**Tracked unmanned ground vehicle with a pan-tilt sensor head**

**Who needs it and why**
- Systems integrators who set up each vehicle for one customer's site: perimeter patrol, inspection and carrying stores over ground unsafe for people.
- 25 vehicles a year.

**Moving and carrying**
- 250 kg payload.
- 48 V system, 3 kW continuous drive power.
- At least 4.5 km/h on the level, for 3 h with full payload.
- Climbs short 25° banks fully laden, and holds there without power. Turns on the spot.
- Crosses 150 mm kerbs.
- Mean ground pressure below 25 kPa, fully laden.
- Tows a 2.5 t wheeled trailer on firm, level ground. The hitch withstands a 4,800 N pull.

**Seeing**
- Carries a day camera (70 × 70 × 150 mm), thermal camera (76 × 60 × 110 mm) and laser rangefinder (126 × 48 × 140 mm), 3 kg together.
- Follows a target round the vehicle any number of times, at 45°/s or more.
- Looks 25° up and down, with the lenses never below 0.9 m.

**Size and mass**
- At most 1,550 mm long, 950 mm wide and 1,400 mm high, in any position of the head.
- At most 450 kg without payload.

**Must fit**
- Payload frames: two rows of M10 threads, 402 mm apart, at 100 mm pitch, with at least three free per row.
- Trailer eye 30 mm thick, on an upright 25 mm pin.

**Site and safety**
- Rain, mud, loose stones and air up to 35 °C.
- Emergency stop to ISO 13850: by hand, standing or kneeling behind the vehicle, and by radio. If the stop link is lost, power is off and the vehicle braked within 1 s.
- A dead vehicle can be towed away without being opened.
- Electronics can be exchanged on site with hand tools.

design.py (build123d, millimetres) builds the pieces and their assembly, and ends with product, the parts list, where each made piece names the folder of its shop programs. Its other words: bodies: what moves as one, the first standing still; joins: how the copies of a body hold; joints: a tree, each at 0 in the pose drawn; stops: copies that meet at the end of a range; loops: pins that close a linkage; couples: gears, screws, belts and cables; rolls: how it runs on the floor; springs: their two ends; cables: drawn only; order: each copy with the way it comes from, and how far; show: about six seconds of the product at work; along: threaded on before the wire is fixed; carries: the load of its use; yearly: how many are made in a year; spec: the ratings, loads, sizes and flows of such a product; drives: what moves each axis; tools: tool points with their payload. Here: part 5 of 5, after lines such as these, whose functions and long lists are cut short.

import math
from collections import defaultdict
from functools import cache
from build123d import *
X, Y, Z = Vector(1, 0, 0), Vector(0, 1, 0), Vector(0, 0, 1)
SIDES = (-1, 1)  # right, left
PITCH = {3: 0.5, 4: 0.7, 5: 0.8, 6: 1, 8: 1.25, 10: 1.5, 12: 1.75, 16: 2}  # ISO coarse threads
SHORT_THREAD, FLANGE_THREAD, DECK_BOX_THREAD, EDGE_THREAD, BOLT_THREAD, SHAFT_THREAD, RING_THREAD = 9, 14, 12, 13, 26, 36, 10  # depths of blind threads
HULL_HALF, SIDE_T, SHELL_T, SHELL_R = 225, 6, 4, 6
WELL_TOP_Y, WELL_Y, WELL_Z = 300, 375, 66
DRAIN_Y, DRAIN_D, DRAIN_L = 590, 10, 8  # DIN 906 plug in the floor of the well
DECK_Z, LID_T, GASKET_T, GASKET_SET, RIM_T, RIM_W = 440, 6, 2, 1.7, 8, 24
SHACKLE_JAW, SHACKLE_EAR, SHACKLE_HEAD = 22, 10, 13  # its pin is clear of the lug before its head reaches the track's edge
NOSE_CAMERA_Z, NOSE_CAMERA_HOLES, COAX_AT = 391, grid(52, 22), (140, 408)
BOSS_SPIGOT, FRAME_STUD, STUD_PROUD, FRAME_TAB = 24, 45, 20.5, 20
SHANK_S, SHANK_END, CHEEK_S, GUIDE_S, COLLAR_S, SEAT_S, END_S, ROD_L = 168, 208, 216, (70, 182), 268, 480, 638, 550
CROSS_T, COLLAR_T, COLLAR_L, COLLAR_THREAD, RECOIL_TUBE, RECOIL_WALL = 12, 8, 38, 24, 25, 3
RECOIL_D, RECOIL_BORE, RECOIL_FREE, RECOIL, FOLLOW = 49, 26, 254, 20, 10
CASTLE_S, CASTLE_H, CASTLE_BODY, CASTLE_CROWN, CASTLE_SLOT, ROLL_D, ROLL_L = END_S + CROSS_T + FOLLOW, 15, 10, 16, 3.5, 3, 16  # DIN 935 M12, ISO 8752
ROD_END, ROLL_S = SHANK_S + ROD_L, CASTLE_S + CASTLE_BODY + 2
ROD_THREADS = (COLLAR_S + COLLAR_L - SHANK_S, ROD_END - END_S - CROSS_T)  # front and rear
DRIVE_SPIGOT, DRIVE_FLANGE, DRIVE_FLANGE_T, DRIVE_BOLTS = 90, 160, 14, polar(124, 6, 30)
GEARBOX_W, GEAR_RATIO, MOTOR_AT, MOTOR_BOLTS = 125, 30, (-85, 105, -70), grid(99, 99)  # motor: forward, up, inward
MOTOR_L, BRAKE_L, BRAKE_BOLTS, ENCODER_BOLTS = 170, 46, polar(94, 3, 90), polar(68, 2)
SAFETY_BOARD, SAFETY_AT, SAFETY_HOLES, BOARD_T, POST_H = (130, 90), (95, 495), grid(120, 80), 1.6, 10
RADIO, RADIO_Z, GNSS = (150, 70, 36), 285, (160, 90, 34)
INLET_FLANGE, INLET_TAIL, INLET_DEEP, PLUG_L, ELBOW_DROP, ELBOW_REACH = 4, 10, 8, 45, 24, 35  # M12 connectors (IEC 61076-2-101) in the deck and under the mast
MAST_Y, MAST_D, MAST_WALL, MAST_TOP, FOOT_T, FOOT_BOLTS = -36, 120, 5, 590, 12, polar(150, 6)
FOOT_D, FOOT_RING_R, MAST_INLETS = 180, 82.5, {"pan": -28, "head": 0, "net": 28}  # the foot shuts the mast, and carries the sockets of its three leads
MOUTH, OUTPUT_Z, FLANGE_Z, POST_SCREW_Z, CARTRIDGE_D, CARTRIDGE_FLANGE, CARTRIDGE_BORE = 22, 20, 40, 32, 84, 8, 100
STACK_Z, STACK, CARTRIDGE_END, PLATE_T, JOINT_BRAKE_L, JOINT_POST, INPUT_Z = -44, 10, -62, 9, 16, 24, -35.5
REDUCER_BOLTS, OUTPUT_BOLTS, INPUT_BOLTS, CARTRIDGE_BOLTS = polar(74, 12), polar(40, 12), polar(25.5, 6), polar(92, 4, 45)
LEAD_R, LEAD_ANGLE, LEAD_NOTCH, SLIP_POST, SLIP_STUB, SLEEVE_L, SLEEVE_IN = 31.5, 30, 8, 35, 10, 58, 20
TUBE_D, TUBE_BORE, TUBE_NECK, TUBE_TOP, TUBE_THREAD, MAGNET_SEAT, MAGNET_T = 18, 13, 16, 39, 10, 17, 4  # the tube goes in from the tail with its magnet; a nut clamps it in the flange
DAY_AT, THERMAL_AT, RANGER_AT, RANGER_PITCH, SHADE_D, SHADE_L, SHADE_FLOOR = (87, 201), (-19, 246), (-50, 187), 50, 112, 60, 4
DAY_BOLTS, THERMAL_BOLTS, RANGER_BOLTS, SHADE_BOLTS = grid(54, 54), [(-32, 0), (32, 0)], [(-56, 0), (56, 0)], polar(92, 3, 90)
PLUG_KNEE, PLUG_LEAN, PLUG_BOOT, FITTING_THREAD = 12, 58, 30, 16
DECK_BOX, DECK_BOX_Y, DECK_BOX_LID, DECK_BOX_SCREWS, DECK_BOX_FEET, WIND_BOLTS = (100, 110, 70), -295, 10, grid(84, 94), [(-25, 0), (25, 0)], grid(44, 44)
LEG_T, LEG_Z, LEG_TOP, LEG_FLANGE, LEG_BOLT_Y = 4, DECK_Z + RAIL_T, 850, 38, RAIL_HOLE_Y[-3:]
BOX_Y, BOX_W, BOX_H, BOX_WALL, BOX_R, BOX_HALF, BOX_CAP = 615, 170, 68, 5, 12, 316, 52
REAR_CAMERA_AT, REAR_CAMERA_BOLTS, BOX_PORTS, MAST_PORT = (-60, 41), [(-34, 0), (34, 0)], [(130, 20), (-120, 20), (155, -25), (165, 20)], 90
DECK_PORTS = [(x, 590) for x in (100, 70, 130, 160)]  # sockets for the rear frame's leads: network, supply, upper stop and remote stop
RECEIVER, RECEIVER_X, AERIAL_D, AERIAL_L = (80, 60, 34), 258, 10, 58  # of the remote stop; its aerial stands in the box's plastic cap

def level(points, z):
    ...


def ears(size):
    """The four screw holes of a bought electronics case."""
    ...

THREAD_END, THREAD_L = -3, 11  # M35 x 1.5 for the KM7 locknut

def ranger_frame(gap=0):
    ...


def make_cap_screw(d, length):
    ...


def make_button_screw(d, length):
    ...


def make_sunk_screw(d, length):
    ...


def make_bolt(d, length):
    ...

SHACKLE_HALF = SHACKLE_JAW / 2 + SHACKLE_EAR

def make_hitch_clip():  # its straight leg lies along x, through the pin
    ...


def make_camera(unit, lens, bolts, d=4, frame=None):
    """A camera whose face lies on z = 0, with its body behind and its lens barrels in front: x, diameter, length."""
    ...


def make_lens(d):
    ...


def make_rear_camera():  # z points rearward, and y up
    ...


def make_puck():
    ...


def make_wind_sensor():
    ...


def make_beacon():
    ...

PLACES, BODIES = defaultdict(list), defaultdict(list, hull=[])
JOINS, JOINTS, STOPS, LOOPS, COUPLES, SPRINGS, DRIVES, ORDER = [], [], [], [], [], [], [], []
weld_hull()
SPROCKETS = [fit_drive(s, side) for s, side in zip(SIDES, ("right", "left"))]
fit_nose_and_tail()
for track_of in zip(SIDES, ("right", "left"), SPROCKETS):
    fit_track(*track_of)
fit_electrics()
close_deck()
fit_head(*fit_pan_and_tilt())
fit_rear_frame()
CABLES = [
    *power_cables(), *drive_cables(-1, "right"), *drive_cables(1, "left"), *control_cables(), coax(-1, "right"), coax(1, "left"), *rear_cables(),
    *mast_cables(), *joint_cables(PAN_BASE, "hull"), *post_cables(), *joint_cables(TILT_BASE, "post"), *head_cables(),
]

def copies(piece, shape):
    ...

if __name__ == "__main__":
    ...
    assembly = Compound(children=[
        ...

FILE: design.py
        *copies("Hitch clip", make_hitch_clip()),  # Hitch clip
        *copies("Driving camera", make_camera("Driving camera", [(0, 21.6, SHELL_T)], NOSE_CAMERA_HOLES, 5)),  # Driving camera
        *copies("Driving camera lens", make_lens(16.6)),  # Driving camera lens
        *copies("Day camera", make_camera("Day camera", [(0, 46, 16)], DAY_BOLTS)),  # Day camera
        *copies("Day camera lens", make_lens(41)),  # Day camera lens
        *copies("Thermal camera", make_camera("Thermal camera", [(0, 46, 10)], THERMAL_BOLTS)),  # Thermal camera
        *copies("Thermal window", make_lens(41)),  # Thermal window
        *copies("Rangefinder", make_camera("Rangefinder", [(s * RANGER_PITCH / 2, 43.6, 26) for s in SIDES], RANGER_BOLTS, frame=ranger_frame())),  # Rangefinder
        *copies("Laser lens", make_lens(38.6)),  # Laser lens
        *copies("Receiver lens", make_lens(38.6)),  # Receiver lens
        *copies("Rear camera", make_rear_camera()),  # Rear camera
        *copies("Satellite antenna", make_puck()),  # Satellite antenna
        *copies("Wind sensor", make_wind_sensor()),  # Wind sensor
        *copies("Beacon", make_beacon()),  # Beacon
        *copies("Cap screw M8x25", make_cap_screw(8, 25)),  # Cap screw M8x25
        *copies("Cap screw M6x55", make_cap_screw(6, 55)),  # Cap screw M6x55
        *copies("Cap screw M4x10", make_cap_screw(4, 10)),  # Cap screw M4x10
        *copies("Cap screw M4x45", make_cap_screw(4, 45)),  # Cap screw M4x45
        *copies("Bolt M10x35", make_bolt(10, 35)),  # Bolt M10x35
        *copies("Bolt M10x25", make_bolt(10, 25)),  # Bolt M10x25
        *copies("Bolt M16x35", make_bolt(16, 35)),  # Bolt M16x35
        *copies("Button screw M5x12", make_button_screw(5, 12)),  # Button screw M5x12
        *copies("Bolt M12x45", make_bolt(12, 45)),  # Bolt M12x45
        *copies("Bolt M12x70", make_bolt(12, 70)),  # Bolt M12x70
        *copies("Bolt M12x25", make_bolt(12, 25)),  # Bolt M12x25
        *copies("Cap screw M8x12", make_cap_screw(8, 12)),  # Cap screw M8x12
        *copies("Cap screw M4x8", make_cap_screw(4, 8)),  # Cap screw M4x8
        *copies("Cap screw M3x6", make_cap_screw(3, 6)),  # Cap screw M3x6
        *copies("Button screw M6x12", make_button_screw(6, 12)),  # Button screw M6x12
        *copies("Sunk screw M4x12", make_sunk_screw(4, 12)),  # Sunk screw M4x12
        *copies("Sunk screw M6x16", make_sunk_screw(6, 16)),  # Sunk screw M6x16
        *copies("Sunk screw M6x30", make_sunk_screw(6, 30)),  # Sunk screw M6x30
        *copies("Sunk screw M8x35", make_sunk_screw(8, 35)),  # Sunk screw M8x35
        *copies("Button screw M6x20", make_button_screw(6, 20)),  # Button screw M6x20
        *copies("Sunk screw M4x20", make_sunk_screw(4, 20)),  # Sunk screw M4x20
        *copies("Cap screw M4x12", make_cap_screw(4, 12)),  # Cap screw M4x12
        *copies("Cap screw M3x14", make_cap_screw(3, 14)),  # Cap screw M3x14
        *copies("Cap screw M3x8", make_cap_screw(3, 8)),  # Cap screw M3x8
        *copies("Cap screw M3x16", make_cap_screw(3, 16)),  # Cap screw M3x16
        *copies("Cap screw M4x16", make_cap_screw(4, 16)),  # Cap screw M4x16
        *copies("Sunk screw M5x20", make_sunk_screw(5, 20)),  # Sunk screw M5x20
        *copies("Cap screw M5x20", make_cap_screw(5, 20)),  # Cap screw M5x20
        *copies("Cap screw M5x16", make_cap_screw(5, 16)),  # Cap screw M5x16
        *copies("Sunk screw M5x16", make_sunk_screw(5, 16)),  # Sunk screw M5x16
        *copies("Cap screw M5x12", make_cap_screw(5, 12)),  # Cap screw M5x12
        *copies("Button screw M5x10", make_button_screw(5, 10)),  # Button screw M5x10
        *copies("Button screw M5x16", make_button_screw(5, 16)),  # Button screw M5x16
        *copies("Button screw M4x12", make_button_screw(4, 12)),  # Button screw M4x12
        *copies("Button screw M4x8", make_button_screw(4, 8)),  # Button screw M4x8
        *copies("Bolt M10x16", make_bolt(10, 16)),  # Bolt M10x16
        *copies("Bolt M8x20", make_bolt(8, 20)),  # Bolt M8x20
    ])

OLIVE, GREY, BLACK = "#55574a paint", "#4a4e52 paint", "#1c1d20 paint"
STEEL, BILLET, SHEET = "mild steel S235", "aluminium 6061-T6", "aluminium 5052-H32"
STRUT = "coil-over shock absorber with bump rubber, 140 between eyes, 22 stroke, 12 mm eyes, spring 8.5 x 46 x 116, 8.5 coils, 150 N/mm, preload 2.1 kN"
WHEEL_BEARING = "sealed ball bearing 6204-2RS C3, 20 x 47 x 14, greased for life, 13.5 kN, 6.6 kN static"
TRUNNION_BEARING = "sealed ball bearing 6005-2RS, 25 x 47 x 12, greased for life, 11.9 kN, 6.6 kN static"
RELEASE, STOP_STATION = "sealed twist-lock pull handle M12 x 1.5 with 2 mm wire rope", "sealed emergency stop box with screw wells, 40 mm head, twist release, 2 NC, 24 V 6 A"
GEARBOX = "right-angle reducer gearbox 30 to 1, 200 N m, 400 N m peak, hollow shaft 30"
MOTOR = "brushless motor 48 V 1.5 kW 3000 rpm, 12 N m peak, Hall sensors and thermistor"
BRAKE, JOINT_BRAKE = "spring-applied brake 12 N m, 24 V 25 W, hand release with monitoring switch 5 A", "thin spring-applied brake 0.6 N m, 24 V 6 W, bore 40"
ENCODER, ISOLATOR = "hollow-shaft encoder, 1024 lines, 5 V", "battery isolator switch 80 V 200 A"
REDUCER = "strain wave reducer, hollow unit 17, 100 to 1, 24 N m, bore 19"
FRAMELESS = "frameless servo kit, stator 70, rotor bore 40, 24 V winding of 0.16 N m/A and 1.85 ohm, 0.75 N m, Hall sensors"
M12 = "sealed to IP67, A-coded 5 pole 4 A for power and CAN, D-coded for Ethernet"
SLIP_RING = "capsule slip ring, 12 ways, 10 A and Ethernet"
NOSE_CAMERA, DAY_CAMERA = "sealed driving camera 24 V 2 W", "sealed zoom day camera 24 V 5 W"
THERMAL_CAMERA, RANGEFINDER = "sealed thermal camera 24 V 4 W", "sealed laser rangefinder 24 V 5 W"


def female(d, start, way, length, pitch=None):
    return {"male": False, "d": d, "pitch": pitch or PITCH[d], "from": list(Vector(start)), "to": list(Vector(start) + way * length)}


def male(*thread):
    return {**female(*thread), "male": True}


def tapped(d, points, z, depth):
    return [female(d, point, -Z, depth) for point in level(points, z)]


def gearbox_threads(s):
    ahead, up, inward = MOTOR_AT
    return tapped(10, DRIVE_BOLTS, -SIDE_T, 20) + [female(8, (ahead, s * up + u, inward + v), X, 18) for u, v in MOTOR_BOLTS]


def made(folder, material, finish, **more):
    return {"folder": folder, "material": material, "finish": finish, **more}


def bought(name, material=None, finish=None, grams=None, threads=None):
    return {key: value for key, value in dict(bought=name, material=material, finish=finish, grams=grams, threads=threads).items() if value}


product = {
    "name": "Tracked unmanned ground vehicle with pan-tilt sensor head",
    "yearly": 25,
    "pieces": {
        "Side rib": made("side_rib", STEEL, OLIVE),
        "Tail rib": made("tail_rib", STEEL, OLIVE),
        "Nose plate": made("nose_plate", STEEL, OLIVE),
        "Belly plate": made("belly_plate", STEEL, OLIVE, threads=[female(DRAIN_D, (0, DRAIN_Y, WELL_Z), Z, SHELL_T, 1)]),
        "Bulkhead": made("bulkhead", STEEL, OLIVE),
        "Front bulkhead": made("front_bulkhead", STEEL, OLIVE),
        "Deck rim": made("deck_rim", STEEL, OLIVE),
        "Tow lug": made("tow_lug", STEEL, OLIVE),
        "Hitch doubler": made("hitch_doubler", STEEL, OLIVE),
        "Battery bar": made("battery_bar", STEEL, OLIVE),
        "Tray ledge": made("tray_ledge", STEEL, OLIVE),
        "Frame boss": made("frame_boss", STEEL, OLIVE, threads=[female(12, (0, 0, 0), Z, BOLT_THREAD)]),
        "Pivot hanger": made("pivot_hanger", STEEL, OLIVE),
        "Bogie hanger": made("bogie_hanger", STEEL, OLIVE),
        "Strut lug": made("strut_lug", STEEL, OLIVE),
        "Fork cheek": made("fork_cheek", "structural steel S355", "zinc steel"),
        "Hull side": made("hull_side", "structural steel S355", OLIVE),
        "Frame side": made("frame_side", "structural steel S355", OLIVE),
        "Frame web": made("frame_web", "structural steel S355", OLIVE),
        "Frame floor": made("frame_floor", "structural steel S355", OLIVE),
        "Frame top": made("frame_top", "structural steel S355", OLIVE),
        "Frame front": made("frame_front", "structural steel S355", OLIVE),
        "Fork guide": made("fork_guide", "structural steel S355", OLIVE),
        "Cheek guide": made("cheek_guide", "structural steel S355", OLIVE),
        "Guide shoe": made("guide_shoe", "acetal (POM)", "black plastic"),
        "Spring seat": made("spring_seat", "structural steel S355", OLIVE),
        "Recoil stop": made("recoil_stop", "structural steel S355", OLIVE),
        "Frame end": made("frame_end", "structural steel S355", OLIVE),
        "Hanger web": made("hanger_web", "structural steel S355", OLIVE),
        "Bogie plate": made("bogie_plate", "structural steel S355", OLIVE),
        "Arm plate": made("arm_plate", "structural steel S355", OLIVE),
        "Head weight": made("head_weight", STEEL, OLIVE),
        "Fork shank": made("fork_shank", STEEL, "zinc steel", threads=[female(12, (0, 0, SHANK_END), -Z, SHANK_END - SHANK_S)]),
        "Pivot sleeve": made("pivot_sleeve", "steel C45", "zinc steel"),
        "Bearing spacer": made("bearing_spacer", "steel C45", "zinc steel"),
        "Wheel spacer": made("wheel_spacer", "steel C45", "zinc steel"),
        "Wheel axle": made("wheel_axle", "steel C45", "zinc steel"),
        "Wheel cap": made("wheel_cap", "steel C45", "zinc steel"),
        "Spring collar": made("spring_collar", "steel C45", "zinc steel", threads=[female(12, (0, 0, 0), Z, COLLAR_THREAD)]),
        "Tension rod": made("tension_rod", "steel C45", "zinc steel", threads=[male(12, (0, 0, SHANK_S), Z, ROD_THREADS[0]), male(12, (0, 0, ROD_END), -Z, ROD_THREADS[1])]),
        "Sprocket hub": made("sprocket_hub", "steel C45", "zinc steel"),
        "Drive shaft": made("drive_shaft", "alloy steel 42CrMo4", "blackened steel", threads=[male(35, (0, 0, THREAD_END), Z, THREAD_L, 1.5)]),
        "Rotor shaft": made("rotor_shaft", "steel C45", "blackened steel"),
        "Sprocket": made("sprocket", "wear steel 450 HB", "blackened steel"),
        "Wear ring": made("wear_ring", "wear steel 450 HB", "blackened steel"),
        "Tyre": made("tyre", "rubber NR", "black rubber"),
        "Deck gasket": made("deck_gasket", "rubber EPDM", "black rubber"),
        "Hatch gasket": made("hatch_gasket", "rubber EPDM", "black rubber"),
        "Nose hatch gasket": made("nose_hatch_gasket", "rubber EPDM", "black rubber"),
        "Antenna bracket": made("antenna_bracket", "stainless steel 304", "stainless steel"),
        "Cable tube": made("cable_tube", "stainless steel 304", "stainless steel", threads=[male(TUBE_NECK, (0, 0, TUBE_TOP), -Z, TUBE_THREAD, 1)]),
        "Road wheel": made("road_wheel", BILLET, "aluminium"),
        "Drive housing": made("drive_housing", BILLET, "aluminium"),
        "Joint cartridge": made("joint_cartridge", BILLET, "aluminium"),
        "Bearing plate": made("bearing_plate", BILLET, "aluminium"),
        "Trunnion": made("trunnion", BILLET, "aluminium"),
        "Electronics tray": made("electronics_tray", BILLET, "aluminium"),
        "Output flange": made("output_flange", BILLET, "aluminium"),
        "Deck lid": made("deck_lid", BILLET, OLIVE, threads=[female(16, point, -Z, LID_T, 1.5) for point in level(DECK_PORTS, 0)] + [female(12, (0, DECK_BOX_Y, 0), -Z, LID_T, 1.5)]),
        "Nose hatch": made("nose_hatch", BILLET, OLIVE),
        "Hatch": made("hatch", BILLET, OLIVE),
        "Right rail": made("right_rail", BILLET, OLIVE),
        "Left rail": made("left_rail", BILLET, OLIVE),
        "Mast foot": made("mast_foot", BILLET, OLIVE, threads=[female(16, (x, 0, 0), Z, FOOT_T, 1.5) for x in MAST_INLETS.values()]),
        "Mast plate": made("mast_plate", BILLET, "aluminium"),
        "Mast tube": made("mast_tube", BILLET, OLIVE),
        "Mast collar": made("mast_collar", BILLET, OLIVE),
        "Pan housing": made("pan_housing", BILLET, OLIVE),
        "Tilt barrel": made("tilt_barrel", BILLET, OLIVE),
        "Tilt post": made("tilt_post", BILLET, OLIVE),
        "Tilt lug": made("tilt_lug", BILLET, OLIVE),
        "Barrel cap": made("barrel_cap", BILLET, OLIVE),
        "Idler": made("idler", "wear steel 450 HB", "blackened steel"),
        "Idler hub": made("idler_hub", BILLET, "aluminium"),
        "Driven plate": made("driven_plate", BILLET, BLACK),
        "Idle plate": made("idle_plate", BILLET, BLACK),
        "Optical bench": made("optical_bench", BILLET, BLACK),
        "Lens shade": made("lens_shade", BILLET, BLACK),
        "Deck box": made("deck_box", BILLET, GREY),
        "Deck box lid": made("deck_box_lid", BILLET, GREY),
        "Radio box": made("radio_box", "aluminium 6063-T6", GREY, threads=[female(16, point, Z, BOX_WALL, 1.5) for point in level(BOX_PORTS, 0)]),
        "Left leg": made("left_leg", SHEET, OLIVE),
        "Right leg": made("right_leg", SHEET, OLIVE),
        "Head base": made("head_base", SHEET, BLACK),
        "Cross brace": made("cross_brace", SHEET, BLACK),
        "Back panel": made("back_panel", SHEET, BLACK),
        "Hood": made("hood", "ABS", OLIVE, inside="black paint"),
        "Left cheek": made("left_cheek", "PA12", OLIVE),
        "Right cheek": made("right_cheek", "PA12", OLIVE),
        "Box cap": made("box_cap", "PA12", GREY),
        "Safety board": made("safety_board", "FR4", "green"),
        "Driver board": made("driver_board", "FR4", "green"),
        "Rubber track": bought("rubber track 180 x 72 x 41 links, steel cord, forged guide horns", "rubber", "#3a3836 rubber", 24000),
        "Bearing 6204 inner ring": bought(WHEEL_BEARING, "bearing steel", "steel", 42),
        "Bearing 6204 outer ring": bought(WHEEL_BEARING, "bearing steel", "steel", 64),
        "Bearing 6005 inner ring": bought(TRUNNION_BEARING, "bearing steel", "steel", 32),
        "Bearing 6005 outer ring": bought(TRUNNION_BEARING, "bearing steel", "steel", 48),
        "Bearing 6808 inner ring": bought("thin section bearing 40 x 52 x 7, radial, 3.4 kN", "bearing steel", "steel", 13),
        "Bearing 6808 outer ring": bought("thin section bearing 40 x 52 x 7, radial, 3.4 kN", "bearing steel", "steel", 20),
        "Taper bearing cup": bought("taper roller bearing 30207, 35 x 72 x 18.25", "bearing steel 100Cr6", "ground steel", 106),
        "Taper bearing cone": bought("taper roller bearing 30207, 35 x 72 x 18.25", "bearing steel 100Cr6", "ground steel", 214),
        "Shaft seal 50x72": bought("rotary shaft seal 50 x 72 x 8, type AS, nbr", "rubber", "black rubber", 36),
        "Shaft seal 80x100": bought("rotary shaft seal 80 x 100 x 10, type A, nbr", "rubber", "black rubber", 58),
        "Housing O-ring": bought("ORING 142x3"),
        "Mast O-ring": bought("ORING 162x3"),
        "Bonded seal M8": bought("bonded seal M8, 8.7 x 13 x 1, nitrile, 400 bar", "zinc steel", "zinc steel", 0.5),
        "Bonded seal M10": bought("bonded seal M10, 10.7 x 16 x 1.5, nitrile, 400 bar", "zinc steel", "zinc steel", 1),
        "Bonded seal M12": bought("bonded seal M12, 12.7 x 18 x 1.5, nitrile, 400 bar", "zinc steel", "zinc steel", 1),
        "Lock nut M5": bought("ISO7040 M5"),
        "Lead sleeve": bought("silicone cable sleeve, bore 4", "silicone", "black rubber", 0.1),
        "Pivot bush": bought("self-lubricating collar bush, bore 20, seat 23, 16.5 long", "bronze", "bronze", 16),
        "Locknut KM7": bought("bearing locknut KM7, M35 x 1.5, self-locking", "steel", "steel", 65, [female(35, (0, 0, 0), Z, 8, 1.5)]),
        "Key 8x7x70": bought("parallel key 8 x 7 x 70, DIN 6885 A", "steel", "steel", 30),
        "Key 10x8x50": bought("parallel key 10 x 8 x 50, DIN 6885 A", "steel", "steel", 30),
        "Heavy washer M16": bought("hardened heavy washer M16, 17 x 45 x 5, DIN 6340", "steel", "zinc steel", 53),
        "Shim ring 20x28x2": bought("shim ring 20 x 28 x 2, DIN 988", "steel", "steel", 5),
        "Shim ring 12x18x0.5": bought("shim ring 12 x 18 x 0.5, DIN 988", "steel", "steel", 0.5),
        "Thin nut M12": bought("ISO4035 M12"),
        "Lock nut M12": bought("ISO7040 M12"),
        "Nut M12": bought("ISO4032 M12"),
        "Castle nut M12": bought("castle nut DIN 935 M12, class 8", "steel", "zinc steel", 17, [female(12, (0, 0, 0), Z, CASTLE_H)]),
        "Spring pin 3x16": bought("slotted spring pin ISO 8752 3 x 16, heavy duty, 6.32 kN", "spring steel", "blackened steel", 0.5),
        "Recoil spring": bought(f"die spring ISO 10243 heavy duty, 50 x {RECOIL_FREE}, 89 N/mm, 6.8 kN at 76 mm, peened, preset and epoxy coated", "spring steel", "red paint", 1450),
        "Drain plug": bought("taper screw plug DIN906 M10x1, steel, hexagon socket 5", "steel", "zinc steel", 4, [male(DRAIN_D, (0, 0, 0), -Z, DRAIN_L, 1)]),
        "Frame stud": bought("stud M12 x 45, 8.8, DIN 976", "steel", "zinc steel", 33, [male(12, (0, 0, 0), -Z, FRAME_STUD)]),
        "Strut pin": bought("headed pin 12 r6 x 57 with circlip groove, ground", "steel C45", "steel", 59),
        "Circlip": bought("shaft circlip DIN 471 12 x 1, groove 11.5 x 1.1", "spring steel", "blackened steel", 0.5),
        "Dowel 5x16": bought("ISO2338 5x16"),
        "Insert M5x8": bought("INSERT M5x8"),
        "Insert M4x8": bought("INSERT M4x8"),
        "Panel nut M22": bought("panel nut M22 x 1.5", "brass", "nickel", 8, [female(22, (0, 0, 0), Z, 5, 1.5)]),
        "Panel nut M16": bought("panel nut M16 x 1", "brass", "nickel", 7, [female(16, (0, 0, 0), Z, 5, 1)]),
        "Standoff M3x10": bought("hexagon standoff M3 x 10, male and female", "brass", "nickel", 2, [male(3, (0, 0, 0), -Z, 6), female(3, (0, 0, POST_H), -Z, 7)]),
        "Standoff M3x24": bought("hexagon standoff M3 x 24, male and female", "brass", "nickel", 5, [male(3, (0, 0, 0), -Z, 6), female(3, (0, 0, JOINT_POST), -Z, 7)]),
        "Standoff M3x35": bought("hexagon standoff M3 x 35, male and female", "brass", "nickel", 7, [male(3, (0, 0, 0), -Z, 6), female(3, (0, 0, SLIP_POST), -Z, 7)]),
        "Strut body": bought(STRUT, "steel", "chrome", 340),
        "Strut rod": bought(STRUT, "steel", "chrome", 140),
        "Strut spring": bought(STRUT, "steel", "chrome", 440),
        "Right gearbox": bought(GEARBOX, "aluminium", "grey paint", 6500, gearbox_threads(-1)),
        "Left gearbox": bought(GEARBOX, "aluminium", "grey paint", 6500, gearbox_threads(1)),
        "Gearbox output": bought(GEARBOX, "steel", "steel", 2400),
        "Gearbox input": bought(GEARBOX, "steel", "steel", 1100),
        "Drive motor": bought(MOTOR, "aluminium", "black paint", 5600, tapped(6, BRAKE_BOLTS, MOTOR_L, 14)),
        "Drive motor rotor": bought(MOTOR, "steel", "steel", 2900),
        "Drive brake": bought(BRAKE, "steel", "zinc steel", 2400, tapped(4, ENCODER_BOLTS, BRAKE_L, 10)),
        "Drive brake disc": bought(BRAKE, "steel", "steel", 250),
        "Brake lever": bought(BRAKE, "steel", "zinc steel", 85),
        "Release switch": bought(BRAKE, "pa6", "black plastic", 12),
        "Release guide": bought(RELEASE, "brass", "nickel", 35, [male(12, (0, 0, 0), -Z, 30, 1.5)]),
        "Release handle": bought(RELEASE, "pa6 on a steel stem", "red plastic", 25),
        "Motor encoder": bought(ENCODER, "aluminium", "black paint", 130),
        "Motor encoder disc": bought(ENCODER, "steel", "steel", 25),
        "Reducer housing": bought(REDUCER, "alloy steel", "grey steel", 680),
        "Reducer output": bought(REDUCER, "bearing steel", "bright steel", 200, tapped(3, OUTPUT_BOLTS, OUTPUT_Z, 4.5)),
        "Reducer input": bought(REDUCER, "alloy steel", "bright steel", 120, [female(3, point, Z, 4.5) for point in level(INPUT_BOLTS, INPUT_Z)]),
        "Stator stack": bought(FRAMELESS, "laminated silicon steel", "steel", 89),
        "Stator windings": bought(FRAMELESS, "copper, potted", "copper", 106),
        "Joint rotor": bought(FRAMELESS, "steel ring with neodymium magnets", "nickel", 72),
        "Joint brake": bought(JOINT_BRAKE, "steel", "zinc steel", 150),
        "Joint brake disc": bought(JOINT_BRAKE, "steel", "steel", 35),
        "Magnet ring": bought("encoder ring magnet 30 x 17 x 4, magnetised across", "neodymium", "nickel", 14),
        "Slip ring": bought(SLIP_RING, "aluminium", "black paint", 60),
        "Slip ring rotor": bought(SLIP_RING, "brass", "gold", 30),
        "Drive sleeve": bought("silicone hose 9.5 x 13.5, 58 long", "silicone", "black rubber", 5),
        "Tube plug": bought("rubber sealing plug for a 13 bore", "rubber", "black rubber", 2),
        "Trunnion seal": bought("slit cable seal 17 x 10, for a 5 mm cable", "rubber", "black rubber", 2),
        "Tilt buffer": bought("rubber stop bush 22 x 15 on a steel sleeve, bore 8", "rubber and steel", "black rubber", 12),
        "Battery": bought("LiFePO4 battery pack 51.2 V 100 Ah with BMS, protection and thermistors, charge port fused at 25 A, CAN", "steel case, cells", "#2c3238 paint", 56000),
        "Motor controller": bought("two-channel brushless motor controller 60 V, 2 x 90 A peak, CAN, safe torque off", "aluminium", "blue paint", 1500),
        "Contactor": bought("DC contactor 200 A with precharge, coil 24 V 2 W", "aluminium", "black plastic", 380),
        "Fuse holder": bought("fuse holder with 200 A 80 V fuse", "aluminium", "black plastic", 200),
        "Branch fuse": bought("fuse holder with 15 A 80 V fuse", "pa6", "black plastic", 40),
        "Converter": bought("DC-DC converter 48 V to 24 V, 360 W, three protected outputs, with sleep input", "aluminium", "aluminium", 520),
        "Computer": bought("fanless vehicle computer 24 V 15 W", "aluminium", "black paint", 950),
        "Video switch": bought("Ethernet switch and video encoder 24 V 5 W", "aluminium", "grey paint", 130),
        "Inertial unit": bought("inertial measurement unit 24 V 1 W, CAN", "aluminium", "orange paint", 50),
        "Laser supply": bought("sealed rangefinder supply unit 24 V 10 W", "aluminium", "black paint", 900),
        "Video processor": bought("sealed video tracker and processor 24 V 10 W", "aluminium", "black paint", 900),
        "Radio": bought("two-antenna mesh radio 24 V 10 W", "aluminium", "grey paint", 600),
        "Navigation unit": bought("two-antenna satellite receiver and video link 24 V 5 W", "aluminium", "black paint", 600, tapped(4, ears(GNSS), 9, 9)),
        "Stop receiver": bought("fail-safe radio emergency stop receiver with stub aerial, PL d, 24 V 2 W, two force-guided contacts 6 A", "aluminium", "yellow paint", 280, tapped(4, ears(RECEIVER), 9, 9)),
        "Fan": bought("closed-corner axial fan 120 x 38, 24 V 7 W, 185 m3/h", "pbt, glass-filled", "black plastic", 304),
        "Stop button": bought("emergency stop button 22 mm, 40 mm head, twist release, 2 NC, 24 V 6 A", "pa6", "red plastic", 50, [male(22, (0, 0, 0), -Z, 16, 1.5)]),
        "Stop station": bought(STOP_STATION, "abs", "yellow plastic", 125),
        "Stop station button": bought(STOP_STATION, "pa6", "red plastic", 28),
        "Isolator": bought(ISOLATOR, "pa6", "black plastic", 220, [male(22, (0, 0, 0), Z, 16, 1.5)]),
        "Isolator key": bought(ISOLATOR, "pa6", "red plastic", 15),
        "Charge socket": bought("sealed charge socket 60 V 30 A with cap", "brass", "black plastic", 70, [male(22, (0, 0, 0), -Z, 16, 1.5)]),
        "Breather": bought("membrane breather vent M22", "pa6", "black plastic", 10, [male(22, (0, 0, 0), -Z, 16, 1.5)]),
        "Housing vent": bought("membrane vent plug M5", "pa6", "black plastic", 2, [male(5, (0, 0, 0), -Z, 7)]),
        "Cable gland M12": bought("cable gland M12 x 1.5", "pa6", "black plastic", 6, [male(12, (0, 0, 0), -Z, FITTING_THREAD, 1.5)]),
        "Cable gland M16": bought("cable gland M16 x 1.5", "pa6", "black plastic", 10, [male(16, (0, 0, 0), -Z, 8, 1.5)]),
        "Panel nut M12": bought("panel nut M12 x 1.5", "brass", "nickel", 2, [female(12, (0, 0, 0), Z, 3, 1.5)]),
        "Service socket": bought("capped service socket M12 x 1.5", "pa6", "yellow plastic", 6, [male(12, (0, 0, 0), -Z, FITTING_THREAD, 1.5)]),
        "Cable plug": bought("sealed bulkhead connector with elbow plug, M12 x 1.5, 8 pole", "pa6", "yellow plastic", 18, [male(12, (0, 0, 0), -Z, FITTING_THREAD, 1.5)]),
        "Box socket": bought("capped payload socket M12 x 1.5", "pa6", "black plastic", 6, [male(12, (0, 0, 0), -Z, FITTING_THREAD, 1.5)]),
        "Deck socket": bought(f"M12 panel socket with leads, M16 x 1.5, {M12}", "brass", "nickel", 16, [male(16, (0, 0, 0), -Z, INLET_TAIL, 1.5), female(12, (0, 0, INLET_FLANGE), -Z, INLET_DEEP + 1, 1)]),
        "Deck plug": bought(f"M12 cable plug, straight, {M12}", "pa6", "black plastic", 14, [male(12, (0, 0, 0), -Z, INLET_DEEP, 1)]),
        "Mast plug": bought(f"M12 cable plug, angled, {M12}", "pa6", "black plastic", 15, [male(12, (0, 0, 0), -Z, INLET_DEEP, 1)]),
        "Box grommet": bought("rubber grommet, hole 8, bore 4, panel 5", "rubber", "black rubber", 1),
        "Coax grommet": bought("rubber grommet, hole 8, bore 4", "rubber", "black rubber", 1),
        "Bulkhead grommet": bought("rubber grommet, hole 50, bore 44", "rubber", "black rubber", 7),
        "Antenna base": bought("N-type bulkhead adapter with cable plug, 50 ohm", "brass", "nickel", 75, [male(16, (0, 0, 0), -Z, 18, 1), male(16, (0, 0, 34), -Z, 14, 1)]),
        "Antenna": bought("rod antenna 20 x 375, N plug, 50 ohm", "glass fibre", "black plastic", 160, [female(16, (0, 0, 20), Z, 15, 1)]),

        "Shackle bow": bought("dee shackle bow, 10 mm pin, 1 t", "steel", "zinc steel", 85, [female(10, (-SHACKLE_HALF, 0, 0), X, SHACKLE_EAR)]),
        "Shackle pin": bought("shackle screw pin M10", "steel", "zinc steel", 33, [male(10, (0, 0, -SHACKLE_HALF), Z, SHACKLE_EAR + 2)]),
        "Hitch": bought("forged towing jaw for a 25 mm pin, 3 t", "steel", "black paint", 1900),
        "Hitch pin": bought("hitch pin 25 x 90, 5.5 cross hole", "steel", "zinc steel", 510),
        "Hitch clip": bought("R-clip 5 x 97, for a 25 mm pin", "spring steel", "zinc steel", 30),
        "Driving camera": bought(NOSE_CAMERA, "aluminium", "black paint", 140, tapped(5, NOSE_CAMERA_HOLES, 0, 12)),
        "Driving camera lens": bought(NOSE_CAMERA, "glass", "#10141c glass", 2),
        "Day camera": bought(DAY_CAMERA, "aluminium", "#55585c paint", 1100, tapped(4, DAY_BOLTS, 0, 12)),
        "Day camera lens": bought(DAY_CAMERA, "glass", "#39415a glass", 10),
        "Thermal camera": bought(THERMAL_CAMERA, "aluminium", "black paint", 700, tapped(4, THERMAL_BOLTS, 0, 12)),
        "Thermal window": bought(THERMAL_CAMERA, "germanium", "#201012 glass", 20),
        "Rangefinder": bought(RANGEFINDER, "aluminium", "black paint", 1200, tapped(4, RANGER_BOLTS, 0, 12)),
        "Laser lens": bought(RANGEFINDER, "glass", "#c9b545 glass", 9),
        "Receiver lens": bought(RANGEFINDER, "glass", "#a5d2ee glass", 9),
        "Rear camera": bought("sealed wide-angle vehicle camera, 130 x 100 degrees, on tilting bracket, 24 V 2 W", "aluminium", "black paint", 260),
        "Satellite antenna": bought("self-adhesive satellite antenna, 86 mm", "ASA", "#50565e plastic", 110),
        "Wind sensor": bought("ultrasonic wind and air sensor 24 V 1 W", "ASA", "black plastic", 170),
        "Beacon": bought("infrared marker lamp 24 V 1 W", "PC", "black plastic", 20),
        "Cap screw M8x25": bought("ISO4762 M8x25"),
        "Cap screw M6x55": bought("ISO4762 M6x55"),
        "Cap screw M4x10": bought("ISO4762 M4x10"),
        "Cap screw M4x45": bought("ISO4762 M4x45"),
        "Bolt M10x35": bought("ISO4017 M10x35"),
        "Bolt M10x25": bought("ISO4017 M10x25"),
        "Bolt M16x35": bought("ISO4017 M16x35"),
        "Button screw M5x12": bought("ISO7380 M5x12", finish="stainless steel"),
        "Bolt M12x45": bought("ISO4017 M12x45"),
        "Bolt M12x70": bought("ISO4017 M12x70"),
        "Bolt M12x25": bought("ISO4017 M12x25"),
        "Cap screw M8x12": bought("ISO4762 M8x12"),
        "Cap screw M4x8": bought("ISO4762 M4x8"),
        "Cap screw M3x6": bought("ISO4762 M3x6"),
        "Button screw M6x12": bought("ISO7380 M6x12"),
        "Sunk screw M4x12": bought("ISO10642 M4x12"),
        "Sunk screw M6x16": bought("ISO10642 M6x16"),
        "Sunk screw M6x30": bought("ISO10642 M6x30"),
        "Sunk screw M8x35": bought("ISO10642 M8x35"),
        "Button screw M6x20": bought("ISO7380 M6x20"),
        "Sunk screw M4x20": bought("ISO10642 M4x20"),
        "Cap screw M4x12": bought("ISO4762 M4x12"),
        "Cap screw M3x14": bought("ISO4762 M3x14"),
        "Cap screw M3x8": bought("ISO4762 M3x8"),
        "Cap screw M3x16": bought("ISO4762 M3x16"),
        "Cap screw M4x16": bought("ISO4762 M4x16"),
        "Sunk screw M5x20": bought("ISO10642 M5x20"),
        "Cap screw M5x20": bought("ISO4762 M5x20"),
        "Cap screw M5x16": bought("ISO4762 M5x16"),
        "Sunk screw M5x16": bought("ISO10642 M5x16"),
        "Cap screw M5x12": bought("ISO4762 M5x12"),
        "Button screw M5x10": bought("ISO7380 M5x10"),
        "Button screw M5x16": bought("ISO7380 M5x16"),
        "Button screw M4x12": bought("ISO7380 M4x12"),
        "Button screw M4x8": bought("ISO7380 M4x8"),
        "Bolt M10x16": bought("ISO4017 M10x16"),
        "Bolt M8x20": bought("ISO4017 M8x20"),
    },
    "bodies": dict(BODIES),
    "joins": JOINS,
    "joints": JOINTS,
    "stops": STOPS,
    "loops": LOOPS,
    "couples": COUPLES,
    "springs": SPRINGS,
    "drives": DRIVES,
    "tools": [{"on": "Left rail-1", "at": [0, 180, LEG_Z], "payload_kg": 250}],
    "rolls": {"along": [0, -1, 0], "wheels": [[f"{side} sprocket", sprocket] for side, sprocket in zip(("right", "left"), SPROCKETS)]},
    "cables": CABLES,
    "order": ORDER,
    "show": [
        {"move": {"roll": 700}, "seconds": 1.5, "steady": True},
        {"move": {"pan": 70, "tilt": -25}, "seconds": 1.5},
        {"move": {"pan": -50, "tilt": 20}, "seconds": 2},
        {"move": {"roll": 0, "pan": 0, "tilt": 0}, "seconds": 1.5},
    ],
    "carries": [{"on": ["Right rail-1", "Left rail-1"], "newtons": 2500}],
    "spec": {"size": [850, 1417, 1207], "grams": 350000, "volts": 48, "watts": 3000,
             "loads": [{"on": "Hitch-1", "newtons": 4800, "way": [0, 1, 0]}]},
}
